People who want to train at home in bad weather need a machine that exercises legs and arms together without the shock of running. We want an elliptical cross trainer. The user stands on two pedals that follow a flat oval, and holds either two swinging arms or a fixed handlebar that reads the pulse. The stride should run on smoothly through its ends. The user sets the resistance at a display, without stepping off, and reads time, speed and distance there.

It stands in a living room, on floors that are seldom flat, and is wiped clean of sweat. One adult must be able to tip it and roll it to the wall; two carry it upstairs. Children's fingers must not be trapped between the pedals and the body. Buyers compare prices closely.

| Need | Target or limit |
|---|---|
| Yearly volume | 10,000 |
| User's weight on one pedal | 1,000 N without yielding |
| Hard push along the stride | 300 N without slip or damage |
| Stride | 330 to 420 mm |
| Resistance at 60 strides a minute | from 60 W or less to 200 W or more |
| Floor space in use, with everything that swings | 1,600 x 750 mm |
| Mass | 48 kg at most |
| Side gap between pedals, their linkage and the body | 25 mm at least (finger size) |
| Tilt of the fixed handlebar | 30 degrees or more, without tools |
| Pull on the fixed handlebar | 200 N |
| Uneven floor taken up | 8 mm |
| Supply | 9 V DC adaptor, 5.5 x 2.1 mm plug |
| Factory cost | 160 euros |

---

**What guides the feet**

A crank gives one end of each pedal bar its circle; the question is what guides the other end. One answer is a crank in front and rollers on rails behind. That takes two rails and two rollers, which wear in the open, and separate links to move the arms. I put the crank behind the user and hang the front of each bar from the swinging arm. The arm is then guide and hand drive in one, and the rails are saved, which the cost aim wants.

The stride sets the crank at 185 mm. The rear of the bar travels 370 and the front joint about 375, so a pedal between them has about 370 as well. The bar is 887 long between pivots and the lower arm 659. With the arms at the ends of their swing the machine reaches from 308 behind the crank axle to about 1,130 in front of it, some 1,450 in all.

**Carrying a foot that stands beside the frame**

The bars run 140 to each side of the middle. With 1,000 N at the heel end of the pedal, 215 from the crank pin, the pin takes 1,000 x 671/886 = 757 N.

The pedal bar is flat oval tube, 60 x 30 x 2.5. Its worst place is the front pedal bolt, where the holes weaken it: 1,000 x 480 x 406/886 = 220 Nm over 2.5 cm3 gives about 87 MPa.

The crank axle runs in two 6004 bearings, 38 apart. The nearer one takes 757 x 166/38 = 3.3 kN, against a static rating of 5 kN. More spread would push the cranks and feet outward, because the pulley sits between the right bearing and its crank. The axle is C45, quenched and tempered. Its weakest section is the root of the 16 mm square that carries the crank: 76 Nm over 507 mm3 is about 150 MPa. The square tapers by 2 degrees a face, as on a bicycle, so an ordinary crank nut and puller serve.

For the frame I weigh two side rails against one central spine. A second tube 80 x 30 x 3 over the same 970 mm would add 4.7 kg, and post and mast would still stand in the middle. I take the single spine and accept that each step rocks it, by up to 757 N x 0.14 m = 106 Nm at the post. The post is only 30 wide and stands 10 to the left, so the right foot is 150 from its middle. Welded straight to the spine it would push and pull the middle of the top wall with 757 x 0.15/0.03 = 3.8 kN. A foot plate 96 x 72 x 5 leads the moment to the side walls, where it is 1.5 kN. The mast stub gets the same plate.

**Running on through the ends of the stride**

A flywheel on the crank itself would turn once a stride. My geared wheel has an inertia of about 0.055 kg m2 and turns about 7.7 times as fast as the crank, so at 60 strides it holds 0.5 x 0.055 x 48² = 63 J. On the crank axle that would take 3.2 kg m2, or 36 kg even with all of it at a radius of 300 mm. The mass limit rules that out. The geared wheel weighs 6.3 kg with its ring.

A ribbed belt runs from a 270 mm pulley to a 34 mm grooved hub on the flywheel. An idler on the belt's back adds wrap and moves 28 mm in a slot to set the tension. The flywheel's own axle can move only 1.2 mm each way, for squaring it to the belt, because its rim has to stay centred over the brake.

A 300 N push gives 56 Nm at the crank; I design for 60. Four M6 bolts on a 66 mm circle hold the pulley and take 455 N each.

**Braking without wear**

A felt pad is cheaper, but it wears, and its drag drifts with heat and sweat. I use six ferrite magnets on a hinged steel shoe under an aluminium ring on the flywheel's rim. Nothing touches. The gap at the shoe's free end runs from 2 to about 13 mm. A worm gear motor winds a cable to pull the shoe down, and a spring lifts it again, so the display can set the level.

**Hands, joints and feet**

The arms swing slowly, through about 33 degrees. Ball bearings would cost more and gain little there, so the arms turn on nylon bushes, pressed into hubs that are bored after welding. With the foot in mid-pedal, the outer bush at the front joint sees about 865 N, or 865/(14 x 16) = 3.9 MPa; with the foot 40 mm out from the bar's middle, about 1,300 N, or 6 MPa. The crank pins turn fully and get self-aligning ball bearings, which forgive small errors in the welded bars.

Friction alone could let the handlebar creep in its clamp. A tooth on the clamp's cap therefore drops into one of three flutes, 17.5 degrees apart, and a T-knob draws the cap shut. Thumbwheels in the rear caps jack the feet; rollers in the front caps touch down when the machine is tipped.

**Making 10,000 a year**

The frame is stock tube, sawn, drilled, MIG-welded and powder-coated, with stamped saddles and brackets, and stabilisers folded from sheet. Mitres stay under 60 degrees for the saw. Mast, arms and handlebar are rolled or bent. Cranks are flat bar with turned hubs and broached squares. The flywheel is sand-cast grey iron, turned on hub and rim. Bearing axles are blackened, since plating would change their fits.

The volume pays for moulds: polystyrene for the two housing halves, ABS for discs and covers, polypropylene for pedals and stabiliser caps, glass-filled nylon for the pulley. These shapes get even walls and draft, and the loaded ones ribs. I buy bearings, belt, magnets, gear motor, display, foam grips and fasteners.

**Order of assembly**

After the speed sensor, the right crank bearing goes into the welded frame, then the axle, the left bearing with its wave washer and circlip, and the pulley. Spring, motor, shoe and idler follow. The belt is looped over the hub before the flywheel drops in. Then the housing closes and the cranks go on. Stabilisers come next, then mast, pivot rod, lower arms and pedal bars, pedals, upper arms, handlebar and, last, the console.

**Check against the brief**

- 1,000 N on a pedal: to be tested. The bar's 87 MPa is far below its yield of 235, and so is the axle's 150 in bending alone below 430; fatigue at the bolt holes and the square's root is still to be worked out. With the crank level, though, the same foot can also twist the axle with up to 757 x 0.185 = 140 Nm, more than the 60 that I design for. Together, 76 Nm over 634 mm3 in bending and 140 over 852 in torsion make √(120² + 3 x 164²) = 308 MPa on the flats at the square's root, where plain C45 yields at 305. The axle is therefore quenched and tempered, for 430, after its flange is welded on and before its seats are ground; that leaves a factor of 430/308 = 1.4. At the frame's weld toes I estimate 150 MPa with the foot in mid-pedal, and about 200 at the heel, against a yield of 235.
- 300 N push: to be tested. The pulley's bolts are lightly loaded; belt slip is the open point, and wrap and tension must be worked out for a pull of 60/0.135 = 444 N.
- Stride: met, about 370 mm.
- Resistance: to be tested. I estimate 50 to 270 W.
- Floor space: met, about 1,450 x 670 mm.
- Mass: missed, 52 kg. I keep the thick spine and foot plates for the welds' sake and the flywheel for the stride. Will the buyer accept 52 and what stronger welds add?
- Side gap: missed at the arms' pivots, where round covers on one axis pass the mast's at 3 mm, too close for a finger to enter; will the buyer let that stand? Missed by at least 0.9 beside the housing under a foot's load, and not yet shown beside the cranks, even if the jigs hold the tolerances that I allot here. The front joints can shift inward by 3.8: 659 x 0.2/88 = 1.5 mm from play in the arms' bushes, 659 x 0.2/185 = 0.7 from the pivot rod's play in the mast's, 1.6 - 0.5 = 1.1 until the wave washers lie flat, and half the joints' own end play of 1. Tolerances may take 3 more: 1 for the mast's place on the spine, 1 for the arm's squareness, which is set when its hubs are bored after welding, and 1 for the housing. A flat housing side would leave the joint covers 25 mm and nothing to spare, so it is set back by 7 where they pass. That makes 32, and 25.2 at worst without load. But 1,000 N in mid-pedal, 23.5 out from the bar's middle, bends the arm inward by 23,500 x 659²/(2 x 210,000 x 21,300) = 1.1, which leaves 24.1. The housing must be set back further or the arms made stiffer, by a sum that includes the pivot rod's flex. Of the pedal only the heel passes the disc cap, and it shifts by 3.8 x 240/886 = 1.0. With 3 for the tolerances of crank, bar and pedal, its 29.5 mm come to 25.5, before flex. The bars' sleeves run 28 from the discs, which leaves them 3 for tolerances too.
- Tilt: met, 35 degrees in three positions.
- 200 N on the handlebar: to be tested, at the tips of the grips.
- Uneven floor: met, narrowly. At 8 mm of lift the feet's square guides are still about 1.4 mm deep in their windows.
- Supply: to be tested. The brake motor's driver needs about 7 V at the socket, so a weak adaptor will stop it.
- Cost: not costed. Stock tube, one spine, nylon bushes, bicycle-type crank fittings and the absence of rails serve it, but the pieces must be priced against the 160 euros before release.
- Tipping and carrying: not shown. The lift at the rear must be worked out from the centre of gravity; two carriers share 52 kg.
- Wiping off sweat: missed. Gaps of 0.5 to 1 mm round the display take in sweat, and no seal under them guards the board; a sealed lens must cover them.
- Readings: not shown. The sensors are drawn, the board's circuit and software are not.

The front saddle's weld has the least margin in fatigue and should be cycled first. At 150 MPa a step a toe lasts about 2 million x (100/150)³ = 0.6 million strides, or 165 hours, but where left and right feet reverse the stress it swings through up to 300 and lasts an eighth of that, some 20 hours, then may drop the user. Saddles and foot plates must grow by a fatigue sum, adding mass.

Other weak spots stay open. The flywheel is turned but not balanced, so its shake at 460 turns a minute has to be worked out. The housing halves meet without lips and the display has no lens; both must be added. The rear stabiliser's bolts need an angled key.

**Welds that crack**

The frame misses a trainer's working life, and the stronger saddles and foot plates are not in the model that follows. Still to be worked out are the stress at each weld toe, with left and right feet in turn, and from it the size of these pieces. That holds up the release, and so do the gap beside the housing, the unsealed display and the buyer's word on the mass and on the gap at the arms' pivots.

design.py (build123d, millimetres) builds the pieces and their assembly, and ends with product, the parts list, where each made piece names the folder of its shop programs. Its other words: bodies: what moves as one, the first standing still; joins: how the copies of a body hold; joints: a tree, each at 0 in the pose drawn; stops: copies that meet at the end of a range; loops: pins that close a linkage; couples: gears, screws, belts and cables; springs: their two ends; cables: drawn only; order: each copy with the way it comes from, and how far; show: about six seconds of the product at work; carries: the load of its use; yearly: how many are made in a year; spec: the ratings, loads, sizes and flows of such a product. Part 1 of 3:

FILE: design.py
"""Rear-drive elliptical cross trainer. Most pieces are drawn in side view: X forward, Y up, Z out to the user's right."""
from collections import namedtuple
from functools import cache
from math import acos, asin, atan2, copysign, cos, degrees, dist, hypot, radians, sin, tan

from build123d import *


# ---- Linkage
CRANK, THROW, CRANK_POSE = (0, 320), 185, 4.5
PIVOT, TRACK = (831, 881), 140  # axis of the arms; arms and pedal bars run 140 to each side
BAR, BAR_W, BAR_H, BAR_WALL, FORK_RISE = 886, 60, 30, 2.5, 38
ARM_END, ARM_BOW, ARM_R = 70, 10, 1500
PEDAL_AT, PEDAL_L, PEDAL_OUT, DECK, PEDAL_RIM, PEDAL_BOLTS = 215, 355, 80, 12, 45, (85, 265)
PEDAL_IN = 33  # the inner edge is set back to leave fingers 25 to the disc's cap, after play and tolerances
HUB_D, HUB_L, JOINT_D, JOINT_L, FLANGE_T, ROD_D, ROD_L = 42, 82, 38, 52.5, 3, 19, 368  # under the covers
SPACER, ARM_BOLTS = (14, 1.8, 59.5), (48, 80)
THRUST_T, WAVE_H = 1, 1.6  # at each end of the cross tube, a wave washer of this fitted height lies between two flat ones
CROSS_L = ROD_L - 2 * (HUB_L + 3 * FLANGE_T + 2 * THRUST_T + WAVE_H)
CROSS_TUBE, ARM_HUB, JOINT_HUB, BUSH_L = (HUB_D, 4, CROSS_L), (HUB_D, 4, HUB_L), (JOINT_D, 3, JOINT_L), 16  # bored H7 after welding
BUSH_TIGHT, BUSH_PLAY = 0.1, 0.3  # on the diameter; pressing a bush in takes its interference off its play
SLEEVE_D, SLEEVE_L, PIN_BEARING_W = 48, 78, 16

# ---- Frame
REAR_X, FRONT_X, FOOT_L, FOOT_BASE, FOOT_SLOPE, FOOT_R, FOOT_T, FOOT_LIFT = -226, 797, 564, 116, 38, 8, 1.5, 11
SADDLE_T, SADDLE_BOLT, SADDLE_SPAN, SPINE_SEAT = 3, 35, 58, 31
RIVET_HOLE, RIVET_HEAD, SPIGOT_SINK = 11, 12.5, 1.25  # countersunk M8 rivet nuts; on the round spigot they lie under its crown
SPINE_W, SPINE_H, SPINE_RISE, SPINE_FALL, POST_OUT, POST_OVER = 80, 30, 5.5, 7.5, -10, 65  # inside the housing
SPINE_WALL, SPINE_R, FOOT_PLATE_T = 3, 4, 5  # post and stub rock on the spine's top wall at every step
MAST_W, MAST_T, MAST_LEAN, MAST_R, MAST_KNEE, MAST_LEG, MAST_TOP, TILT = 80, 40, 16, 1200, 725, 170, 1190, 50
MAST_BOLTS = [(x, up) for x in (-10, 10) for up in (18, 66)]
CAP_AT, REAR_CAP_L, FRONT_CAP_L, CAP_SCREW = 254, 60, 66, 16
WHEEL, ROLLER, ROLLER_D, ROLLER_W = (5, -32, 47), (60, -45, 45), 40, 16  # in the caps, from the apex of the tube
SOLE, FOOT_GUIDE, STUD_AT = (60, 26, 6.5), (20, 18, 17), 8.3  # the levelling foot

# ---- Drive and brake
FLY, FLY_D, FLY_W, FLY_OUT, FLY_HUB, RING_T = (316, 310), 240, 42, -6, 34, 2
PULLEY_D, HUB_PULLEY_D, IDLER_D, IDLER, BELT_OUT, BELT_W, BELT_T, RIB_PITCH = 270, 34, 34, (-63, 27), 26, 14, 3.5, 2.34
IDLER_RUN = 14  # to each side in its slot: it takes up belts of 1160 to 1181, and the flywheel stays centred on the brake
AXLE_L, CRANK_IN, CRANK_OUT, PULLEY_PCD, DISC_PCD, SENSOR_R = 144, 41, 53, 66, 260, 85
SQUARE, TAPER, TAPER_AT, TAPER_END, RUN_OUT, CRANK_HUB_D, CRANK_HUB_L = 16, 2, 40, 59, 5, 32, 20  # square tapers, 2 degrees a face as on a bicycle
PULLER_D, PULLER_PITCH, PULLER_L, PULLER_RELIEF = 22, 1, 10, 2  # M22 x 1 round the crank's nut, for a bicycle crank puller
BEARINGS, PILOT_D, FLANGE_AT, FLANGE_W, WEB_T, PLATE_T, TIGHT = (-32, 6), 28, 24, 5.5, 4, 3, 0.01  # a bearing's seat is so much under its size
SHOE_R, SHOE_T, SHOE_FROM, SHOE_ARC, SHOE_DROP, STOP_X, CABLE_X, MAGNET = 132, 4, -130, 82, 4.6, 120, 137, (10, 40)
SPRING_D, SPRING_WIRE, SPRING_L, SPRING_FREE = 15, 1.2, 36, 51
DRUM, DRUM_D, MOTOR_SCREWS = (147, -160), 20, [(132, -182), (192, -182), (192, -154)]  # from the flywheel's axis

# ---- Handlebar and console
GRIP_Z, GRIP_D, GRIP_WALL, GRIP_TILT, FOAM_T, PAD_AT, PAD_TURN = 1082, 25, 1.5, 17.5, 3, 184, 40
STRAP_W, STRAP_T, EAR_BEND, EAR_FLAT, EAR_HOLE, WELD_NUT = 40, 6, 45, 6.5, 32, 6.5
WAIST_D, WAIST_W, COLLAR_D, COLLAR_W, WAIST_BORE, STOP_PIN, STOP_HOLE = 30, 41, 32, 3, 25.4, 8, 20
FLUTE_D, FLUTE_DEPTH, CAP_T, CAP_SWING = 4, 1.3, 7, 3.5
KNOB_SLEEVE, KNOB_TURN = 35, 65
BACK_H, FRONT_H, BOARD_AT, KEY_X, KEY_PITCH, WINDOW = 22, 28, 12, -15, 18, (40, 59, 126)
CONSOLE_BOLTS = [(x, y) for x in (-55, 55) for y in (-34, 34)]
CONSOLE_SCREWS = [(x, y) for x in (-48, 85) for y in (-65, 65)]
KEYS = [(KEY_X, k * KEY_PITCH) for k in range(-3, 4)]
HARNESS_PLUG, PULSE_PLUG, BUZZER = (-34, 0), (-34, -28), (-32, 58)

# ---- Housing: the seam and the edge of the side panel, point for point
SEAM = [(-120, 10), (-239, 95), (-301, 211), (-308, 339), (-269, 449), (-193, 531), (-52, 589), (159, 585), (371, 521), (582, 381),
        (700, 240), (765, 110), (778, 20)]
PANEL = [(-98, 38), (-207, 114), (-262, 218), (-270, 335), (-237, 432), (-170, 505), (-46, 562), (150, 556), (352, 480), (548, 342),
         (658, 212), (722, 98), (735, 15)]
FACE, DISC_D, DISC_FACE, DISC_HOLE, BARB, JACK = 66, 438, 72, 76, 3.3, (-135, 92)  # a key reaches the pulley's bolts through the hole
SEAM_SCREWS = [(-222, 117), (-283, 345), (-95, 560), (251, 540), (528, 398), (754, 95)]
VENTS = [(504, 206), (529, 166)]
RECESS_X, RECESS = 618, 7  # forward of here the side panel is set back, to leave fingers 25 to the passing joint covers
WALL, HOUSING_WALL, FLOOR, DRAFT, PILOT = 2.5, 3.6, 2.2, 1, 3.3  # walls and pilot holes
HOUSING_HOLE = 5  # round the M4 screws in the spine, with room for the moulding's shrinkage

SIDE, FLIP, MIN_Z = Plane.XZ.location, Rot(180, 0, 0), (Align.CENTER, Align.CENTER, Align.MIN)
Bore = namedtuple("Bore", "at along d depth pitch sink", defaults=[0, 0])
Strut = namedtuple("Strut", "place length w h wall r start end")
Blank = namedtuple("Blank", "t corners holes bends base windows", defaults=[(), (), 0, ()])
Cover = namedtuple("Cover", "skin wall openings wells")


# ---- Geometry
def sind(a):
    return sin(radians(a))


def cosd(a):
    return cos(radians(a))


def tand(a):
    return tan(radians(a))


def step(p, length, angle):
    return p[0] + length * cosd(angle), p[1] + length * sind(angle)


def heading(p, q):
    return degrees(atan2(q[1] - p[1], q[0] - p[0]))


def meet(p, a, q, b):
    """Where the line through p at angle a crosses the line through q at angle b."""
    return step(p, dist(p, q) * sind(b - heading(p, q)) / sind(b - a), a)


def at(p, out=0, turn=0):
    return SIDE * Pos(*p, out) * Rot(0, 0, turn)


def spot(place, *p):
    return tuple((place * Pos(*p)).position)


def way(place, *v):
    return tuple(Vector(spot(place, *v)) - place.position)


def faces(z):
    """Two places that look away from each other, z to the right and z to the left."""
    return [Pos(0, 0, z), FLIP * Pos(0, 0, z)]


def box(x0, x1, y0, y1, r):
    return [(x0, y0, r), (x1, y0, r), (x1, y1, r), (x0, y1, r)]


def outline(corners, inset=0):
    """A face from counter-clockwise corners (x, y, radius)."""
    ends = []
    for a, b, c in zip(corners[-1:] + corners, corners, corners[1:] + corners[:1]):
        come, go = heading(a, b), heading(b, c)
        turn = (go - come + 180) % 360 - 180
        p = step(b, inset / cosd(turn / 2), come + turn / 2 + 90)
        back = max(b[2] - copysign(1, turn) * inset, 0.5) * tand(abs(turn) / 2) if b[2] else 0
        ends.append((step(p, -back, come), step(p, back, go), step((0, 0), 1, come)))
    arcs = [Edge.make_tangent_arc(a, tangent, b) for a, b, tangent in ends if a != b]
    return Face(Wire(arcs + [Edge.make_line(a[1], b[0]) for a, b in zip(ends, ends[1:] + ends[:1])]))


def drafted(corners, z0, z1, inset=0, draft=DRAFT, edge=0):
    """A prism that narrows from z0 to z1, with its far edge rounded."""
    far = Pos(0, 0, z1) * outline(corners, inset + abs(z1 - z0) * tand(draft))
    with BuildPart() as prism:
        loft([Pos(0, 0, z0) * outline(corners, inset), far], ruled=True)
        if edge:
            fillet(prism.edges().group_by(Axis.Z)[-1 if z1 > z0 else 0], edge)
    return prism.part


def turned(*profile):
    """A body of revolution about Z from corners (radius, z) or (radius, z, fillet)."""
    with BuildPart() as body:
        with BuildSketch(Plane.XZ):
            add(outline([(*p, 0)[:3] for p in profile]))
        revolve(axis=Axis.Z)
    return body.part


def rod(d, z0, z1, bore=0):
    return turned((bore / 2, z0), (d / 2, z0), (d / 2, z1), (bore / 2, z1))


def cone(d, z0, z1, draft=DRAFT):
    """d across at z0, narrower at z1."""
    return turned((0, z0), (d / 2, z0), (d / 2 - abs(z1 - z0) * tand(draft), z1), (0, z1))


def section(w, h, r, wall=0):
    with BuildSketch() as tube:
        for inset, mode in [(0, Mode.ADD), (wall, Mode.SUBTRACT)][:2 if wall else 1]:
            if w == h == 2 * r:
                Circle(r - inset, mode=mode)
            elif min(w, h) == 2 * r:
                SlotOverall(max(w, h) - 2 * inset, 2 * (r - inset), rotation=90 * (h > w), mode=mode)
            else:
                RectangleRounded(w - 2 * inset, h - 2 * inset, r - inset, mode=mode)
    return tube.face()


def round_tube(d, wall):
    return section(d, d, d / 2, wall)


def oval(w, h, y0, y1):
    """A flat oval prism along Y, w along X and h along Z."""
    return Solid.extrude(Pos(0, y0) * Rot(90, 0, 0) * section(w, h, min(w, h) / 2), (0, y1 - y0, 0))


def drilled(stock, bores):
    """Threads are at the major diameter; a blind thread has four pitches of core hole under it."""
    with BuildPart() as piece:
        add(stock)
        for b in bores:
            with Locations(Plane(b.at, z_dir=b.along)):
                add(rod(b.d, 0, b.depth), mode=Mode.SUBTRACT)
                if b.sink:
                    add(turned((0, 0), (b.sink / 2, 0), (0, b.sink / 2)), mode=Mode.SUBTRACT)
                if b.pitch:
                    core, floor = (b.d - b.pitch) / 2, b.depth + 4 * b.pitch
                    add(turned((0, 0), (core, 0), (core, floor), (0, floor + 0.6 * core)), mode=Mode.SUBTRACT)
    return piece.part


def across(x, y, d, width, pitch=0):
    """A hole right through a tube, along Z."""
    return Bore((x, y, width / 2), (0, 0, -1), d, width + 3 * pitch, pitch)


def strut(a, b, w, h, cut_a, cut_b, wall=2, r=3, out=0):
    """A tube from a to b in side view; its ends are cut along the directions cut_a and cut_b."""
    mitres = [(heading(a, b) - cut) % 180 - 90 for cut in (cut_a, cut_b)]
    return Strut(at(a, out, heading(a, b)), dist(a, b), w, h, wall, r, *mitres)


def sawn(s, bores=()):
    with BuildPart() as tube:
        with BuildSketch(Plane.YZ.offset(-2 * s.w)):
            add(section(s.w, s.h, s.r, s.wall))
        extrude(amount=s.length + 4 * s.w)
        split(bisect_by=Plane((0, 0, 0), z_dir=(1, -tand(s.start), 0)), keep=Keep.TOP)
        split(bisect_by=Plane((s.length, 0, 0), z_dir=(1, -tand(s.end), 0)), keep=Keep.BOTTOM)
    return drilled(tube.part, bores)


def route(rows):
    """The centre line of a bent tube, which starts along Y and bends toward X, and the place where it ends.
    A row is (feed, turn, bend, radius), the last one (feed,)."""
    place, edges = Location(), []
    for feed, *bend in rows:
        edges.append(place * Edge.make_line((0, 0), (0, feed)))
        place *= Pos(0, feed)
        if bend:
            turn, angle, r = bend
            place *= Rot(0, turn, 0)
            edges.append(place * Edge.make_tangent_arc((0, 0), (0, 1), step((r, 0), r, 180 - angle)))
            place *= Pos(r, 0) * Rot(0, 0, -angle) * Pos(-r, 0)
    return Wire(edges), place


def bent(profile, rows):
    with BuildPart() as tube:
        with BuildSketch(Plane.XZ):
            add(profile)
        sweep(path=route(rows)[0])
    return tube.part


def k_factor(r, t):
    return 0.38 if r <= t else 0.43 if r <= 3 * t else 0.5


def allowance(angle, r, t):
    return radians(abs(angle)) * (r + k_factor(r, t) * t)


def develop(x, t, *rows):
    """Bends (middle, angle, radius) and the end of a flat that starts at x. A row is (flat, angle, radius), the last one (flat,)."""
    bends = []
    for flat, angle, r in rows[:-1]:
        bends.append((x + flat + allowance(angle, r, t) / 2, angle, r))
        x += flat + allowance(angle, r, t)
    return bends, x + rows[-1][0]


def folded(blank):
    """A sheet piece: its blank is folded about lines along Y."""
    with BuildSketch() as flat:
        add(outline(blank.corners))
        for window in blank.windows:
            add(outline(window), mode=Mode.SUBTRACT)
        for x, y, d in blank.holes:
            with Locations((x, y)):
                Circle(d / 2, mode=Mode.SUBTRACT)
    places, start, t = [Location()], -1000, blank.t
    with BuildPart() as piece:
        for middle, angle, r in [*blank.bends, (1000, 0, 0)]:
            end = middle - allowance(angle, r, t) / 2
            leg = (flat.sketch & outline(box(start, end, -1000, 1000, 0))).face()
            add(places[-1] * Solid.extrude(leg, (0, 0, t)))
            if angle:
                start, centre = 2 * middle - end, Vector(end, 0, t + r if angle > 0 else -r)
                edge = Solid.extrude(leg, (0, 0, t)).faces().sort_by(Axis.X)[-1]
                add(places[-1] * Solid.revolve(edge, abs(angle), Axis(centre, (0, -angle, 0))))
                places.append(places[-1] * Pos(centre) * Rot(0, -angle, 0) * Pos(-centre) * Pos(end - start, 0))
    return Part([places[blank.base].inverse() * piece.solid()])


def well(x, y, seat, grow=0):
    """The hollow in which a screw's head lies; grown, the boss round it."""
    return Pos(x, y) * cone(8.8 + 2 * grow, seat - grow, 100, -0.6)


def shell(cover):
    """A moulded half shell on the plane z = 0. A well is (x, y, foot, seat, hole): a clearance hole or a pilot from foot to seat."""
    with BuildPart() as half:
        add(cover.skin(0))
        add(cover.skin(cover.wall), mode=Mode.SUBTRACT)
        add(cover.openings, mode=Mode.SUBTRACT)
        for x, y, foot, seat, hole in cover.wells:
            add(well(x, y, seat, FLOOR) & cover.skin(cover.wall / 2))
            if foot < 0:
                add(well(x, y, seat, FLOOR) & rod(1000, -100, 0))
            if seat - foot > 2 * FLOOR:
                add(Pos(x, y) * cone(9, seat - FLOOR, foot))
            add([well(x, y, seat), Pos(x, y) * rod(hole, foot, seat)], mode=Mode.SUBTRACT)
    return half.part


def clear(x, y, foot, hole=4.6):
    return x, y, foot, foot + FLOOR, hole


def pilot(x, y):
    return x, y, 0, 15, PILOT


def other_hand(piece):
    with BuildPart() as twin:
        add(piece.mirror(Plane.XY))
    return twin.part


# ---- Frame
APEX = FOOT_LIFT + FOOT_BASE * sind(FOOT_SLOPE) * cosd(FOOT_SLOPE)
STEEP, LONG = FOOT_BASE * sind(FOOT_SLOPE), FOOT_BASE * cosd(FOOT_SLOPE)
TRIANGLE = [(0, 0, FOOT_R), (*step((0, 0), STEEP, 270 - FOOT_SLOPE), FOOT_R), (*step((0, 0), LONG, -FOOT_SLOPE), FOOT_R)]
FEET = [Pos(REAR_X, 0, APEX), Pos(FRONT_X, 0, APEX) * Rot(0, 0, 180)]
SLOPES = [foot * Rot(0, FOOT_SLOPE, 0) * FLIP for foot in FEET]  # X runs down the long side of the tube, Z into it
REAR_SEAT, FRONT_SEAT = (spot(slope, SPINE_SEAT, 0, -SADDLE_T)[::2] for slope in SLOPES)
PEAK = meet(REAR_SEAT, SPINE_RISE, FRONT_SEAT, -SPINE_FALL)
REAR_TOP, FRONT_TOP = step(PEAK, SPINE_H / 2, 90 + SPINE_RISE), step(PEAK, SPINE_H / 2, 90 - SPINE_FALL)
PEAK_CUT, STUB_WAY = 90 + (SPINE_RISE - SPINE_FALL) / 2, 90 - MAST_LEAN
MAST_BEND = step((PIVOT[0] - MAST_R, MAST_KNEE), MAST_R, -MAST_LEAN)
MAST_FOOT = step(MAST_BEND, -MAST_LEG, STUB_WAY)
POST_FOOT = meet(CRANK, 90, step(REAR_TOP, FOOT_PLATE_T, 90 + SPINE_RISE), SPINE_RISE)
STUB_FOOT = meet(MAST_FOOT, STUB_WAY, step(FRONT_TOP, FOOT_PLATE_T, 90 - SPINE_FALL), -SPINE_FALL)
FOOT_PLATE = Blank(FOOT_PLATE_T, box(-48, 48, -36, 36, 15))  # leads the load of post and stub into the spine's side walls
POST_KNEE, STUB_KNEE = (-40, 170), step(step(STUB_FOOT, 100, STUB_WAY), 37.5, STUB_WAY + 90)

REAR_SPINE = strut(REAR_SEAT, PEAK, SPINE_H, SPINE_W, -FOOT_SLOPE, PEAK_CUT, SPINE_WALL, SPINE_R)
FRONT_SPINE = strut(PEAK, FRONT_SEAT, SPINE_H, SPINE_W, PEAK_CUT, FOOT_SLOPE, SPINE_WALL, SPINE_R)
POST = strut(POST_FOOT, (0, CRANK[1] + POST_OVER), 80, 30, SPINE_RISE, 0, out=POST_OUT)
POST_BRACE = strut(meet(POST_KNEE, 50, REAR_TOP, SPINE_RISE), POST_KNEE, 20, 20, SPINE_RISE, 90, out=POST_OUT)
STUB = strut(STUB_FOOT, step(MAST_FOOT, 120, STUB_WAY), MAST_W - 5, MAST_T - 5, -SPINE_FALL, -MAST_LEAN, 3, 17.5)
STUB_BRACE = strut(meet(STUB_KNEE, 35, FRONT_TOP, -SPINE_FALL), STUB_KNEE, 20, 20, -SPINE_FALL, STUB_WAY)
REAR_SPINE_BORES, FRONT_SPINE_BORES = ([Bore((x, 6, s * SPINE_W / 2), (0, 0, -s), 4, 6, 0.7) for x in xs for s in (1, -1)] for xs in ((112, 540), (300,)))  # M4
SPINE_SCREWS = [spot(s.place, *b.at)[::2] for s, bores in ((REAR_SPINE, REAR_SPINE_BORES), (FRONT_SPINE, FRONT_SPINE_BORES)) for b in bores[::2]]
POST_AXLE = POST.length - POST_OVER
SHELL_D, SHELL_L, SHELL_SEAT, SHELL_WAIST = 50, 50, (42 - TIGHT) / 2, 18.5  # the bearing housing, for two 6004
POST_BORES = [across(POST_AXLE, 0, SHELL_D, POST.h), Bore((POST_AXLE - SENSOR_R, -20, 15), (0, 0, -1), PILOT, 4)]
HARNESS_HOLE = Bore((60, 0, -STUB.h / 2), (0, 0, 1), 16, 8)
STUB_BORES = [*[Bore((dist(STUB_FOOT, MAST_FOOT) + up, y, s * STUB.h / 2), (0, 0, -s), RIVET_HOLE, 8, sink=RIVET_HEAD) for y, up in MAST_BOLTS for s in (1, -1)],
              HARNESS_HOLE]
STABILISER_BORES = [Bore((SADDLE_BOLT, s * SADDLE_SPAN, 0), (0, 0, 1), RIVET_HOLE, 6, sink=RIVET_HEAD) for s in (1, -1)]


def stabiliser_blank():
    """The seam runs along the middle of the underside; x = 0 is the apex."""
    corners, seam = [90 + FOOT_SLOPE, 90, 180 - FOOT_SLOPE], 0.1
    steep, apex, long = (FOOT_R * tand(a / 2) for a in corners)
    flats = [FOOT_BASE / 2 - steep - seam, STEEP - steep - apex, LONG - apex - long, FOOT_BASE / 2 - long - seam]
    rows = [(flat, a, FOOT_R - FOOT_T) for flat, a in zip(flats, corners)]
    start = apex - develop(0, FOOT_T, *rows[:2], (0,))[1]
    bends, end = develop(start, FOOT_T, *rows, flats[3:])
    under_apex = start - seam + FOOT_BASE / 2 - STEEP * sind(FOOT_SLOPE)
    holes = [(under_apex, s * (CAP_AT + CAP_SCREW), PILOT) for s in (1, -1)]
    return Blank(FOOT_T, box(start, end, -FOOT_L / 2, FOOT_L / 2, 0), holes, bends, 2)


def saddle_blank(width):
    start = FOOT_R - allowance(90, FOOT_R, SADDLE_T) - 36
    bends, end = develop(start, SADDLE_T, (36, 90, FOOT_R), (54,))
    return Blank(SADDLE_T, box(start, end, -width / 2, width / 2, 8), [(SADDLE_BOLT, s * SADDLE_SPAN, 9) for s in (1, -1)], bends, 1)


STABILISER, REAR_SADDLE, FRONT_SADDLE = stabiliser_blank(), saddle_blank(180), saddle_blank(146)


def make_rear_spine():
    return sawn(REAR_SPINE, REAR_SPINE_BORES)


def make_front_spine():
    return sawn(FRONT_SPINE, FRONT_SPINE_BORES)


@cache
def make_foot_plate():
    return folded(FOOT_PLATE)


def make_post():
    return sawn(POST, POST_BORES)


def make_post_brace():
    return sawn(POST_BRACE)


def make_mast_stub():
    return sawn(STUB, STUB_BORES)

def make_stub_brace():
    return sawn(STUB_BRACE)


def make_bearing_housing():
    end = [(SHELL_WAIST, 12), (SHELL_SEAT, 12), (SHELL_SEAT, 0), (SHELL_D / 2 - 0.5, 0), (SHELL_D / 2, 0.5)]
    return turned(*end, *[(r, SHELL_L - z) for r, z in end[::-1]])


def make_rear_saddle():
    return folded(REAR_SADDLE)


def make_front_saddle():
    return folded(FRONT_SADDLE)


@cache
def make_stabiliser():
    return drilled(folded(STABILISER), STABILISER_BORES)


# ---- Stabiliser caps: the origin is the apex of the tube, at the cap's mouth
SOCKET, CAP_FLOOR = FOOT_L / 2 - CAP_AT, FOOT_LIFT - APEX - 3.7
CAP_HOLE = Bore((0, CAP_FLOOR - 1, CAP_SCREW), (0, 1, 0), 4.6, 5)
STUD_HOLE = Bore((WHEEL[0], CAP_FLOOR - 1, WHEEL[2]), (0, 1, 0), 8.6, 43)
NOSE = [(0, 0, FOOT_R), (-TRIANGLE[2][0], TRIANGLE[2][1], FOOT_R), (64, TRIANGLE[2][1], 20), (80, -22, 8), (54, -12, 24),
        (*step((0, 0), 32, FOOT_SLOPE - 90), 14)]


def centred(w, h, r):
    return box(-w / 2, w / 2, -h / 2, h / 2, r)


def foot_window():
    """In the floor of the rear cap: it keeps the levelling foot from turning."""
    return Solid.extrude(Pos(WHEEL[0], CAP_FLOOR + 5, WHEEL[2]) * Rot(90, 0, 0) * outline(centred(*FOOT_GUIDE[:2], 2), -0.3), (0, -60, 0))

@cache
def make_rear_cap_right():
    with BuildPart() as cap:
        add(drafted(TRIANGLE, 0, REAR_CAP_L, -3.85, 0.6))
        add(drafted(TRIANGLE, 0, SOCKET, -0.45, 0.6), mode=Mode.SUBTRACT)
        add(drafted(TRIANGLE, REAR_CAP_L, SOCKET + 3, -0.6, 0.6), mode=Mode.SUBTRACT)
        shelves = [box(-80, 80, WHEEL[1] + y, WHEEL[1] + y + 3, 0) for y in (5, -8.5, -17.5)]  # the thumbwheel lies between the upper two
        props = [box(WHEEL[0] + x - 1.3, WHEEL[0] + x + 1.3, WHEEL[1] + 6.5, 10, 0) for x in (-8, 8)]
        for rib in shelves + props:
            add(drafted(rib, SOCKET + 3, REAR_CAP_L, draft=0.6) & drafted(TRIANGLE, 0, REAR_CAP_L, -2, 0.6))
        add(foot_window(), mode=Mode.SUBTRACT)
    return drilled(cap.part, [CAP_HOLE, STUD_HOLE])


def make_rear_cap_left():
    return other_hand(make_rear_cap_right())


def foot_stud():
    return hex_bolt(8, 40, 13, 5.3)


@cache
def make_levelling_foot():
    """A sole with a square guide, moulded over the head of its stud."""
    sole, guide = centred(*SOLE[:2], 5), centred(*FOOT_GUIDE[:2], 2)
    with BuildPart() as foot:
        add(drafted(sole, 0, SOLE[2]))
        add(drafted(sole, SOLE[2], 3, WALL), mode=Mode.SUBTRACT)
        add(drafted(guide, 3, FOOT_GUIDE[2], draft=0.6))
        add([drafted(guide, FOOT_GUIDE[2], STUD_AT + FLOOR, WALL), Pos(0, 0, STUD_AT) * FLIP * foot_stud()], mode=Mode.SUBTRACT)
    return foot.part


def front_cap_skin(inset):
    return drafted(NOSE, 0, FRONT_CAP_L - inset, inset - 3.85, 0.6, 7 - inset)


def front_cap_openings():
    slant = Pos(24, 0) * Rot(0, -30, 0) * Solid.make_box(100, 100, 60, Plane((0, -80, -60)))
    return [slant, drafted(box(ROLLER[0] - ROLLER_D / 2 - 3, 100, -80, -27, 0), 0, FRONT_CAP_L - 3.3)]


@cache
def make_front_cap_right():
    with BuildPart() as cap:
        add(front_cap_skin(0))
        add(front_cap_skin(3.3), mode=Mode.SUBTRACT)
        rib = Rot(0, 0, FOOT_SLOPE - 90) * drafted(box(22, 80, 0.2, 2.7, 0), FRONT_CAP_L, 0, draft=0.5)  # bears on the tube
        add(rib & front_cap_skin(1.6))
        add(front_cap_openings(), mode=Mode.SUBTRACT)
        with Locations(ROLLER[:2]):
            add(cone(12, FRONT_CAP_L - 3, ROLLER[2] - 0.5, 0.5))
            with PolarLocations(0, 4):
                add(drafted(box(5, 8.5, -0.9, 0.9, 0), FRONT_CAP_L - 3, ROLLER[2] + ROLLER_W + 0.5))
    return drilled(cap.part, [CAP_HOLE, Bore((*ROLLER[:2], ROLLER[2] - 0.5), (0, 0, 1), PILOT, 22)])


def make_front_cap_left():
    return other_hand(make_front_cap_right())


def spoked(bore, hub, rim, outside, half, web=1.5, flare=0):
    """A wheel of hub, web and crowned rim, by its radii, with draft to both sides of z = 0."""
    lean = half * tand(DRAFT)
    upper = [(outside - lean, half), (rim + lean, half), (rim, web), (hub, web), (hub - lean, half), (bore + flare, half)]
    return turned(*[(r, -z) for r, z in upper[::-1]], (outside, 0), *upper, *[(bore, 0)] * bool(flare))


@cache
def make_roller():
    return spoked(6.2, 8.7, ROLLER_D / 2 - 3, ROLLER_D / 2, ROLLER_W / 2, flare=0.12)


@cache
def make_thumbwheel():
    with BuildPart() as wheel:
        add(spoked(4.5, 7.8, 12, 14.3, 5))
        with PolarLocations(14, 18):
            add([cone(2.4, 0, 5), cone(2.4, 0, -5)])
    return wheel.part


# ---- Crank and belt drive
def shaft_end(s):
    """M10 x 1.25 with its relief, beyond the square."""
    foot = TAPER_END
    return [(r, s * z) for r, z in [(SLIP, foot - 0.5), (9.5, foot), (4.1, foot), (4.1, foot + 2), (5, foot + 2), (5, AXLE_L / 2 - 1), (4, AXLE_L / 2), (0, AXLE_L / 2)]]


def square_at(z):
    return SQUARE - 2 * (z - TAPER_AT) * tand(TAPER)


JOURNAL, SLIP = (20 + TIGHT) / 2, (20 - TIGHT) / 2  # k5 in the right 6004, which locates the axle; g5 in the left one, whose inner ring the wave washer moves
CLIP_AT, SHOULDER, PULLEY_AT, NUT_AT = BEARINGS[0] - 1, BEARINGS[1] + 12, FLANGE_AT + FLANGE_W, CRANK_IN + CRANK_HUB_L
PILOT_END = PULLEY_AT + 5
# the thick middle centres the pulley, and takes the flange's weld, on the bearings' side, at a third of the journals' stress
TIGHT_SEAT = [(SLIP, BEARINGS[1] - 2), (JOURNAL, BEARINGS[1]), (JOURNAL, SHOULDER), (12.5, SHOULDER), (12.5, SHOULDER + 1), (PILOT_D / 2, SHOULDER + 1)]
CRANK_AXLE = [*shaft_end(-1)[::-1], (SLIP, CLIP_AT - 1.3), (9.5, CLIP_AT - 1.3), (9.5, CLIP_AT), (SLIP, CLIP_AT), *TIGHT_SEAT,
              (PILOT_D / 2, PILOT_END), (11, PILOT_END), (SLIP, PILOT_END + 1), *shaft_end(1)]
PULLEY_BOLTS = [step((0, 0), PULLEY_PCD / 2, a) for a in range(45, 360, 90)]
FLANGE_D, PILOT_BORE, WEB_AT, DISH = 86, PILOT_D + 0.1, BELT_OUT - WEB_T, PULLEY_AT - BELT_OUT
LIMITER = (6.4, 10, WEB_T)  # steel sleeves in the pulley's web take the clamp of its bolts
FLANGE_BORES = [Bore((*p, 0), (0, 0, 1), 6, 9, 1) for p in PULLEY_BOLTS]
CRANK_T, CRANK_W, CRANK_ENDS = CRANK_OUT - CRANK_IN, 40, (-150, THROW + 23)
CRANK_BORES = [across(0, 0, CRANK_HUB_D, CRANK_T), across(THROW, 0, 20, CRANK_T), *[across(s * DISC_PCD / 2, 0, 4.6, CRANK_T) for s in (1, -1)]]
HUB_SQUARES = [square_at(z) - 0.04 for z in (CRANK_IN, NUT_AT)]  # as drawn tight by the nut, with 2 to spare at the taper's end
HUB_END = CRANK_HUB_L + PULLER_RELIEF + PULLER_L
CROSS = Blank(4, box(CRANK_W / 2, DISC_PCD / 2 + 12, -12.5, 12.5, 2), [(DISC_PCD / 2, 0, 4.6)])
PIN_SEAT, PIN_END = TRACK - PIN_BEARING_W / 2, TRACK + PIN_BEARING_W / 2 - 0.5
CRANK_PIN = [(0, CRANK_IN), (9.5, CRANK_IN), (10, CRANK_IN + 0.5), (10, CRANK_OUT), (12, CRANK_OUT), (12, PIN_SEAT), (8.5, PIN_SEAT),
             (8.5, PIN_END - 0.5), (8, PIN_END), (0, PIN_END)]  # 17 for a self-aligning 2203
PIN_BORE = Bore((0, 0, PIN_END), (0, 0, -1), 8, 21, 1.25)
RIBS = [BELT_OUT + (k - 2.5) * RIB_PITCH for k in range(6)]  # PJ grooves: 40 degrees, 2.34 apart
GROOVE_DEPTH, GROOVE_TIP, RIM_IN, RIM_D = 2.2, 0.4, 102, FLY_D - 2 * RING_T + 0.08  # the ring is shrunk on
RING_PINS = [Bore((*step((0, 0), FLY_D / 2, a), 0), (*step((0, 0), -1, a), 0), 4, 14) for a in range(45, 360, 90)]  # they hold it, centred, when it is hot
RIM_BORES = [b._replace(at=(*b.at[:2], FLY_OUT)) for b in RING_PINS]
FLY_AXLE_L, IDLER_SEAT, HUB_SPACER = 110, BELT_OUT - 4, (14, 1.8, 2 * FLY_HUB - 8 - 6)
FLY_SEATS = 26 - TIGHT, 22 - TIGHT  # a 6000 and a 6900
FLY_AXLE = [(0, -FLY_AXLE_L / 2), (4, -FLY_AXLE_L / 2), (5, 1 - FLY_AXLE_L / 2), (5, FLY_AXLE_L / 2 - 1), (4, FLY_AXLE_L / 2), (0, FLY_AXLE_L / 2)]
IDLER_END, IDLER_COLLAR = SPINE_W / 2 + 18, 18
IDLER_FLATS, FLATS_END = 10.2, SPINE_W / 2 + 2.5  # two flats on the collar run in the slot, and keep the axle from turning with its nut
IDLER_AXLE = [(0, IDLER_SEAT + 0.5), (4.7, IDLER_SEAT + 0.5), (5, IDLER_SEAT + 0.8), (5, IDLER_SEAT + 8), (7, IDLER_SEAT + 8), (7, IDLER_SEAT + 9),
              (IDLER_COLLAR / 2, IDLER_SEAT + 9), (IDLER_COLLAR / 2, FLATS_END), (5, FLATS_END), (5, IDLER_END - 1), (4, IDLER_END), (0, IDLER_END)]  # M10
IDLER_BORE = Bore((0, 0, IDLER_SEAT + 0.5), (0, 0, 1), 6, 12, 1)
SHOE_PIVOT = step(step((0, 0), SHOE_R + SHOE_T + 7, SHOE_FROM), -6, SHOE_FROM + 90)
SLOT, SLOT_RUN, BRACKET_EDGE = 5.2, 1, 35  # the adjusters square the flywheel to the belt; their run leaves the magnets 1.3 at least
AXLE_SLOT = [(SLOT + SLOT_RUN, 25, 3), (SLOT + SLOT_RUN, -SLOT, 5)]
IDLER_SLOT = centred(IDLER_FLATS + 0.4, 2 * IDLER_RUN + IDLER_COLLAR + 1, 2)
JACK_EDGE = 32  # so far under the idler a third adjuster's cap bears on the edge of a window; its nut draws the idler down onto the belt
JACK_WINDOW = box(-14, 14, -JACK_EDGE - 38, -JACK_EDGE, 3)
BRACKET = Blank(PLATE_T, [(-108, -217, 5), (8, -206, 5), (8, -90, 30), (BRACKET_EDGE, -40, 30), (BRACKET_EDGE, 25, 5), *AXLE_SLOT,
                          *[(-x, y, r) for x, y, r in AXLE_SLOT[::-1]], (-25, 25, 10), (-50, 58, 10), (-84, 58, 12), (-84, -40, 30), (-108, -90, 20)],
                [(*SHOE_PIVOT, 6.4)], windows=[[(IDLER[0] + x, IDLER[1] + y, r) for x, y, r in window] for window in (IDLER_SLOT, JACK_WINDOW)])


def make_crank_axle():
    root, tip = TAPER_AT - RUN_OUT, AXLE_L / 2
    flat = outline([(root, square_at(root) / 2, RUN_OUT), (tip, square_at(tip) / 2, 0), (tip, 20, 0), (root, 20, 0)])
    with BuildPart() as axle:
        add(turned(*CRANK_AXLE))
        with Locations(*faces(0)), PolarLocations(0, 4):
            add(Rot(0, -90, 0) * Solid.extrude(Pos(0, 0, -10) * flat, (0, 0, 20)), mode=Mode.SUBTRACT)
    return axle.part


def make_axle_flange():
    return drilled(rod(FLANGE_D, 0, FLANGE_W, PILOT_BORE), FLANGE_BORES)


def belt_groove(r):
    mouth = GROOVE_TIP / 2 + GROOVE_DEPTH * tand(20)
    return turned((r - GROOVE_DEPTH, -GROOVE_TIP / 2), (r, -mouth), (r, mouth), (r - GROOVE_DEPTH, GROOVE_TIP / 2))


def make_pulley(bore=PILOT_BORE):
    """A ribbed web between the hub and a grooved, flanged rim about z = 0; its middle is dished over the outer face of the axle's flange."""
    r, hub, dish, top = PULLEY_D / 2, PILOT_D / 2 + 3.5, FLANGE_D / 2 + 1.5, DISH + WEB_T
    rim = [(r - 4.7, 0), (r - 4.5, 10), (r + 2, 10), (r + 2, 8), (r, 7.5)]
    with BuildPart() as pulley:
        add(turned((bore / 2, DISH), (dish, DISH, 1), (dish + 0.2, -WEB_T), (r - 4.7, -WEB_T), *[(x, -z) for x, z in rim[1:]], *rim[::-1],
                   (dish + WEB_T, 0), (dish + WEB_T - 0.2, top), (hub, top), (hub - 0.1, top + 2.5), (bore / 2, top + 2.5)))
        with PolarLocations(0, 12, 15):
            add([drafted(box(47, r - 3.5, -1.25, 1.25, 0), *ends) for ends in ((0, 7), (-WEB_T, -9))])
        with Locations((-SENSOR_R, 0)):
            add(turned((7.5, -9), (9.5, -9), (9.6, -WEB_T), (7.5, -WEB_T)))
        with Locations(*[(0, 0, z - BELT_OUT) for z in RIBS]):
            add(belt_groove(r), mode=Mode.SUBTRACT)
        with Locations(*PULLEY_BOLTS):
            Hole(LIMITER[1] / 2)
    return pulley.part


@cache
def make_crank_arm():
    with BuildPart() as arm:
        with BuildSketch():
            add(outline(box(*CRANK_ENDS, -CRANK_W / 2, CRANK_W / 2, 0)))
        extrude(amount=CRANK_T / 2, both=True)
    return drilled(arm.part, CRANK_BORES)


@cache
def make_crank_hub():
    with BuildPart() as hub:
        add(rod(CRANK_HUB_D, 0, HUB_END))
        add([rod(PULLER_D, CRANK_HUB_L, HUB_END), rod(PULLER_D + 0.3, CRANK_HUB_L, CRANK_HUB_L + PULLER_RELIEF)], mode=Mode.SUBTRACT)
        for z, size in zip((0, CRANK_HUB_L), HUB_SQUARES):
            with BuildSketch(Plane.XY.offset(z)):
                Rectangle(size, size)
        loft(ruled=True, mode=Mode.SUBTRACT)
    return hub.part


@cache
def make_cross_arm():
    return folded(CROSS)


@cache
def make_crank_pin():
    return drilled(turned(*CRANK_PIN), [PIN_BORE])


def flywheel_body(stock=0):
    """Hub, web and rim, with draft to both sides of the web; stock is what the lathe takes off."""
    left, right, end, r = FLY_OUT - FLY_W / 2, FLY_OUT + FLY_W / 2, FLY_HUB + stock, RIM_D / 2 + stock
    lean, neck = 0.5 * bool(stock), HUB_PULLEY_D / 2 + stock
    return turned((0, -end), (21, -end), (22, FLY_OUT - 5, 4), (RIM_IN - 0.5, FLY_OUT - 5, 4), (RIM_IN, left, 2), (r, left), (r + lean, FLY_OUT),
                  (r, right), (RIM_IN, right, 2), (RIM_IN - 0.5, FLY_OUT + 5, 4), (22, FLY_OUT + 5, 4), (21.3, BELT_OUT - 10 + stock),
                  (neck + lean, BELT_OUT - 10 + stock), (neck, end), (0, end))


def make_flywheel():
    with BuildPart() as wheel:
        add(flywheel_body())
        add([rod(18, -FLY_HUB, FLY_HUB), rod(FLY_SEATS[0], -FLY_HUB, 8 - FLY_HUB), rod(FLY_SEATS[1], FLY_HUB - 6, FLY_HUB)], mode=Mode.SUBTRACT)
        with Locations(*[(0, 0, z) for z in RIBS]):
            add(belt_groove(HUB_PULLEY_D / 2), mode=Mode.SUBTRACT)
    return drilled(wheel.part, RIM_BORES)


def make_brake_ring():
    """The magnets' eddy currents run in it; the iron under it closes their field."""
    return pipe(FLY_D, RING_T, FLY_W, RING_PINS)


def make_hub_spacer():
    return pipe(*HUB_SPACER)


def make_flywheel_axle():
    return turned(*FLY_AXLE)


@cache
def make_flywheel_bracket():
    return folded(BRACKET)


def make_idler():
    """Moulded over the outer ring of a 6000."""
    half = [(IDLER_D / 2 - 0.15, 9), (14, 9), (13.9, 5.5), (11.1, 5.5), (11, 4), (13, 4)]
    return turned(*[(r, -z) for r, z in half[::-1]], (IDLER_D / 2, 0), *half)


def make_idler_axle():
    with BuildPart() as axle:
        add(turned(*IDLER_AXLE))
        with Locations((0, 0, SPINE_W / 2)), GridLocations(IDLER_FLATS + IDLER_COLLAR, 0, 2, 1):
            Box(IDLER_COLLAR, IDLER_COLLAR, PLATE_T, align=MIN_Z, mode=Mode.SUBTRACT)
    return drilled(axle.part, [IDLER_BORE])


def belt_face(grow):
    wheels = [(CRANK, PULLEY_D / 2 + grow), (FLY, HUB_PULLEY_D / 2 + grow), ((FLY[0] + IDLER[0], FLY[1] + IDLER[1]), grow - IDLER_D / 2 - BELT_T)]
    runs = []
    for (p, a), (q, b) in zip(wheels, wheels[1:] + wheels[:1]):
        out = heading(p, q) - degrees(acos((a - b) / dist(p, q)))
        runs.append(Edge.make_line(step(p, a, out), step(q, b, out)))
    return Face(Wire(runs + [Edge.make_tangent_arc(a @ 1, a % 1, b @ 0) for a, b in zip(runs, runs[1:] + runs[:1])]))


def belt():
    with BuildPart() as band:
        extrude(belt_face(BELT_T) - belt_face(0), amount=BELT_W / 2, both=True)
    return band.part


# ---- Magnetic brake, from the flywheel's axis
SHOE_END = SHOE_FROM + SHOE_ARC
SHOE_KINK = step(step(step((0, 0), SHOE_R + SHOE_T, SHOE_END), 5, SHOE_END + 90), SHOE_T, SHOE_END)  # centre of the bend to the tail
TAIL = SHOE_KINK[1] + SHOE_T
SHELF = TAIL - SPRING_L


def shoe_blank():
    bends, kink = develop(-12, SHOE_T, (12, SHOE_ARC, SHOE_R), (5, -90 - SHOE_END, SHOE_T), (0,))
    x = kink - SHOE_KINK[0]
    return Blank(SHOE_T, box(-12, x + CABLE_X + 9, -FLY_W / 2, FLY_W / 2, 3), [(x + CABLE_X, 0, 4)], bends, 0,
                 [box(x + STOP_X - 11, x + STOP_X + 5, -3.5, 3.5, 3)])


def stand_blank():
    """X runs up the web and on across the shelf, Y to the rear."""
    bends, shelf = develop(SHELF - 6, PLATE_T, (0, 90, 3), (0,))
    x = shelf + SPINE_W / 2 - 3 + FLY_OUT
    corners = [(-224, -204, 5), (x + 16, -204, 5), (x + 16, -104, 5), (-211, -104, 5)]
    return Blank(PLATE_T, corners, [(x, -STOP_X, 6.4), (x, -CABLE_X, 6), *[(y, -x, 5.5) for x, y in MOTOR_SCREWS]], bends)


SHOE, STAND = shoe_blank(), stand_blank()
SHOE_TUBE, SHOE_AXLE_D = (14, 1.8, SPINE_W - 1), 10
SHOE_AXLE_BORES = [Bore((0, 0, s * SPINE_W / 2), (0, 0, -s), 6, 16, 1) for s in (1, -1)]


def pipe(d, wall, length, bores=()):
    return drilled(rod(d, -length / 2, length / 2, d - 2 * wall), bores)


def make_brake_shoe():
    return folded(SHOE)


def make_shoe_tube():
    return pipe(*SHOE_TUBE)


def make_shoe_axle():
    return drilled(rod(SHOE_AXLE_D, -SPINE_W / 2, SPINE_W / 2), SHOE_AXLE_BORES)


def make_brake_stand():
    return folded(STAND)


def make_brake_spring():
    return rod(SPRING_D, 0, SPRING_L, SPRING_D - 2 * SPRING_WIRE)


def brake_magnet():
    with BuildPart() as block:
        with BuildSketch(Plane.XZ), Locations((SHOE_R - MAGNET[0] / 2, 0)):
            Rectangle(*MAGNET)
        revolve(axis=Axis.Z, revolution_arc=11)
    return block.part


def gear_motor():
    with BuildPart() as motor:
        with BuildSketch():
            add(outline(box(126, 199, -188, -146, 6)))
        extrude(amount=26)
        with Locations(Pos(180, -167, 26)):
            add(rod(25, 0, 28))
        with Locations(DRUM):
            add(rod(6.1, 18, 26), mode=Mode.SUBTRACT)
        with Locations(*MOTOR_SCREWS):
            add(rod(5, 0, 10), mode=Mode.SUBTRACT)
    return motor.part


def motor_drum():
    r = DRUM_D / 2
    return turned((0, 18), (3, 18), (3, 29), (r + 2, 29), (r + 2, 31), (r - 0.8, 31), (r - 0.8, 37), (r + 2, 37), (r + 2, 39), (0, 39))


# ---- Housing and discs
def contour(blend, inset, z):
    """A level of the housing, from the seam (blend 0) to the edge of the side panel (blend 1)."""
    line = [Vector(*a, z) * (1 - blend) + Vector(*b, z) * blend for a, b in zip(SEAM, PANEL)]
    line = [p + (b - a).normalized().rotate(Axis.Z, -90) * inset for a, p, b in zip(line[:1] + line, line, line[1:] + line[-1:])]
    marks = [0]
    for a, b in zip(SEAM, SEAM[1:]):
        marks.append(marks[-1] + dist(a, b))
    return Face(Wire([Edge.make_spline(line, parameters=marks), Edge.make_line(line[-1], line[0])]))


@cache
def housing_band(inset):
    levels = [(0, 0), (0.14, 18), (0.42, 37), (0.8, 53)]
    with BuildPart() as band:
        loft([contour(blend, inset * (1 - z / 90), z - inset * z / 53) for blend, z in levels])
    return band.part

@cache
def housing_skin(inset):
    sill = [(-330, 40, 0), (PEAK[0], PEAK[1] - 8, 300), (742, 46, 0), (800, 90, 0), (800, 700, 0), (-330, 700, 0)]
    scoop = [(20, -60, 0), (760, -60, 0), (640, 62, 0), (500, 124, 400), (270, 176, 130), (128, 60, 0)]
    with BuildPart() as skin:
        add(housing_band(inset))
        loft([contour(0.97, inset, 44), contour(1, inset + 4, FACE - inset)])
        add(drafted(sill, 0, 80, inset), mode=Mode.INTERSECT)
        add(Solid.extrude(Pos(0, 7, FACE + 2 - inset) * outline(scoop), (0, -105, -30)), mode=Mode.SUBTRACT)
        add(drafted(box(RECESS_X, 800, 0, 400, 0), FACE + 1, FACE - RECESS - inset, -inset), mode=Mode.SUBTRACT)
        with Locations(*VENTS):
            add(drafted(box(-72, 72, -13, 13, 12.5), FACE + 1, FACE - 2.5 - inset, -inset, 5), mode=Mode.SUBTRACT)
        with Locations(CRANK):
            r = DISC_D / 2 + inset / 3
            add(turned((0, FACE - 6 - inset), (r + 9, FACE - 6 - inset), (r + 21, FACE + 1 - inset), (0, FACE + 1 - inset)), mode=Mode.SUBTRACT)
    return skin.part

def housing_cover(seam_well, *more):
    spine = [(-330, 0, 0), (800, 0, 0), (*meet(FRONT_TOP, -SPINE_FALL, (800, 0), 90), 0), (*meet(FRONT_TOP, -SPINE_FALL, REAR_TOP, SPINE_RISE), 0),
             (*meet(REAR_TOP, SPINE_RISE, (-330, 0), 90), 0)]
    openings = [Pos(*CRANK) * cone(DISC_D + 8, 0, 70), drafted(spine, 0, SPINE_W / 2 + 0.5, -1.5),
                Pos(*MAST_FOOT) * Rot(0, 0, -MAST_LEAN) * oval(MAST_W + 6, MAST_T + 6, -110, 110), *more]
    return Cover(housing_skin, HOUSING_WALL, openings, [*[seam_well(*p) for p in SEAM_SCREWS], *[clear(*p, SPINE_W / 2, HOUSING_HOLE) for p in SPINE_SCREWS]])


def right_housing():
    return housing_cover(lambda x, y: clear(x, y, 0))


def left_housing():
    return housing_cover(pilot, Pos(*JACK) * rod(8.2, FACE - 5, FACE + 1))


def make_housing_right():
    return shell(right_housing())


def make_housing_left():
    return other_hand(shell(left_housing()))


@cache
def disc_skin(inset):
    r, top = DISC_D / 2 - inset, DISC_FACE - inset
    with BuildPart() as skin:
        add(turned((0, CRANK_OUT), (r, CRANK_OUT), (r - 0.5, FACE - 4 - inset), (r - 7, FACE - 2 - inset), (0, FACE - 2 - inset)))
        for z, x, radius in ((FACE - 2 - inset, 0, r - 8), (top, 15, 181)):
            with BuildSketch(Plane.XY.offset(z)), Locations((x, 0)):
                Circle(radius)
        loft()
        with Locations((THROW, 0)):
            add(cone(50 - 2 * inset, FACE - 6, top + 1))
    return skin.part


@cache
def make_crank_disc():
    with BuildPart() as disc:
        add(disc_skin(0))
        add(disc_skin(3), mode=Mode.SUBTRACT)
        under = DISC_FACE - 3
        for r in (60, 105, 150):  # ribs
            add(turned((r - 0.7, under - 8), (r + 0.7, under - 8), (r + 0.9, under), (r - 0.9, under)))
        with PolarLocations(0, 4):
            add(drafted(box(60, 150, -0.9, 0.9, 0), under, under - 7))
        with PolarLocations(DISC_PCD / 2, 4):
            add(cone(8.8, under, CRANK_OUT))
            add(rod(PILOT, CRANK_OUT, under), mode=Mode.SUBTRACT)
        add([rod(DISC_HOLE, under, DISC_FACE), Pos(THROW, 0) * rod(28, under, DISC_FACE + 1)], mode=Mode.SUBTRACT)
    return disc.part


@cache
def make_disc_cap():
    """Two barbs on its skirt snap into the disc."""
    r = DISC_HOLE / 2
    with BuildPart() as cap:
        with BuildSketch(Plane.XZ.rotated((0, 0, 80))):
            add(outline([(x + r, z, 0) for x, z in [(-1, -8), (-0.4, -8), (0.45, -4), (0.45, -BARB), (-0.15, -BARB), (-0.15, 0), (0.6, 0), (0.7, 3), (-1, 3)]]))
        revolve(axis=Axis.Z, revolution_arc=20)
        mirror(about=Plane.XZ)
        add(turned((0, 3), (r - 1.9, 3), (r - 1.7, -8), (r - 0.4, -8), (r - 0.1, 3), (42, 2.4), (52.5, 1), (52.6, 0),
                   (55, 0), (55, 1.6), (54, 3), (42, 5), (41, 4.4), (40, 5.2), (0, 5.5)))
    return cap.part


# ---- Mast
MAST_ROWS = [(MAST_LEG, 180, MAST_LEAN, MAST_R), (MAST_TOP + 50 - MAST_KNEE,)]
MAST_PLACE = Pos(*MAST_FOOT) * Rot(0, 0, -MAST_LEAN)
EAR_START = (WAIST_D / 2 + 2 * STRAP_T) * sind(EAR_BEND) + EAR_FLAT * cosd(EAR_BEND)
EAR_OUT = (WAIST_D / 2 + 2 * STRAP_T) * cosd(EAR_BEND) - EAR_FLAT * sind(EAR_BEND) - STRAP_T
GRIP = (PIVOT[0] - MAST_W / 2 - WELD_NUT - EAR_OUT, GRIP_Z)  # the clamp's two nuts stand between its ears and the mast
CENTRE_SCREWS, TOP_SCREWS, CHIN_SCREW = [(8, -40)], [(0, 20), (0, 70)], (-51, -55)  # from the arms' axis; from the mast's axis at the handlebar
LEAD_HOLE = Bore((PIVOT[0] - MAST_W / 2, GRIP[1] + 50, 0), (1, 0, 0), 10, 5)  # the pulse leads' plugs pass it before its grommet is pushed in
MAST_BORES = [across(*PIVOT, HUB_D, MAST_T), *[across(*spot(MAST_PLACE, *p)[:2], 9, MAST_T) for p in MAST_BOLTS],
              *[across(PIVOT[0] + x, PIVOT[1] + y, PILOT, MAST_T) for x, y in CENTRE_SCREWS],
              *[across(PIVOT[0] + x, GRIP[1] + y, PILOT, MAST_T) for x, y in TOP_SCREWS],
              *[Bore((PIVOT[0] - MAST_W / 2, GRIP[1] + s * EAR_HOLE, 0), (1, 0, 0), 9, 5) for s in (1, -1)], LEAD_HOLE]
ROD_BORES = [Bore((0, 0, s * ROD_L / 2), (0, 0, -s), 8, 20, 1.25) for s in (1, -1)]
CABLE_WINDOW = box(-22, 22, -12, 12, 4)
CONSOLE_PLATE = Blank(PLATE_T, box(-68, 68, -45, 45, 6), [(*p, 5.5) for p in CONSOLE_BOLTS], windows=[CABLE_WINDOW])
BASE_TOP, BASE_L = 130, 270  # the base cover's top stands so far above the mast's foot


def make_mast():
    """Its top is cut to the console's slope, and its back is notched for the clamp."""
    with BuildPart() as mast:
        add(MAST_PLACE * bent(section(MAST_W, MAST_T, MAST_T / 2, 2), MAST_ROWS))
        split(bisect_by=Plane((PIVOT[0], MAST_TOP, 0), z_dir=step((0, 0), 1, 90 + TILT)), keep=Keep.BOTTOM)
        with Locations(GRIP):
            add(rod(WAIST_D + 2 * STRAP_T, -MAST_T, MAST_T), mode=Mode.SUBTRACT)
    return drilled(mast.part, MAST_BORES)


def make_cross_tube():
    return pipe(*CROSS_TUBE)


def make_pivot_rod():
    return drilled(rod(ROD_D, -ROD_L / 2, ROD_L / 2), ROD_BORES)


def make_console_plate():
    return folded(CONSOLE_PLATE)


def bush_faces(shaft, hub):
    """The bore and the seat of a bush, each from its lead-in to the flange."""
    a, b = (shaft + BUSH_PLAY) / 2, (hub[0] + BUSH_TIGHT) / 2 - hub[1]
    return [(a + 0.5, -BUSH_L), (a, 1 - BUSH_L), (a, FLANGE_T)], [(b - 0.5, -BUSH_L), (b, 1 - BUSH_L), (b, 0), (hub[0] / 2, 0)]


def bush(shaft, hub):
    """A cored nylon bush: the flange stands on z = 0, and ten webs tie the bore to a full cylindrical seat"""
    bore, seat = bush_faces(shaft, hub)
    a, b = bore[1][0], seat[1][0]
    with BuildPart() as piece:
        add(turned((a + 1.8, -BUSH_L), (a + 2, 0), (b - 2, 0), (b - 1.8, -BUSH_L), *seat, (hub[0] / 2, FLANGE_T), *bore[::-1]))
        with PolarLocations(0, 10):
            add(drafted(box(a + 1, b - 1, -1, 1, 0), 0, 1 - BUSH_L))
    return piece.part


@cache
def make_pivot_bush():
    return bush(ROD_D, ARM_HUB)


def base_cover_skin(inset):
    """Z runs up the mast from the cover's top."""
    top = [(-47, -28, 12), (49, -28, 26), (49, 28, 26), (-47, 28, 12)]
    foot = [(-125, -41, 14), (55, -41, 36), (55, 41, 36), (-125, 41, 14)]
    with BuildPart() as skin:
        loft([Pos(0, 0, -BASE_L) * outline(foot, inset), Pos(0, 0, -6 - inset / 2) * outline(top, inset), Pos(0, 0, -inset) * outline(top, inset + 3)], ruled=True)
    return skin.part


BASE_COVER = at(step(MAST_FOOT, BASE_TOP, STUB_WAY), 0, -MAST_LEAN) * Rot(-90, 0, 0)


def housing_under_cover(gap):
    band = housing_band(-gap)
    return [BASE_COVER.inverse() * SIDE * half for half in (band, band.mirror(Plane.XY))]
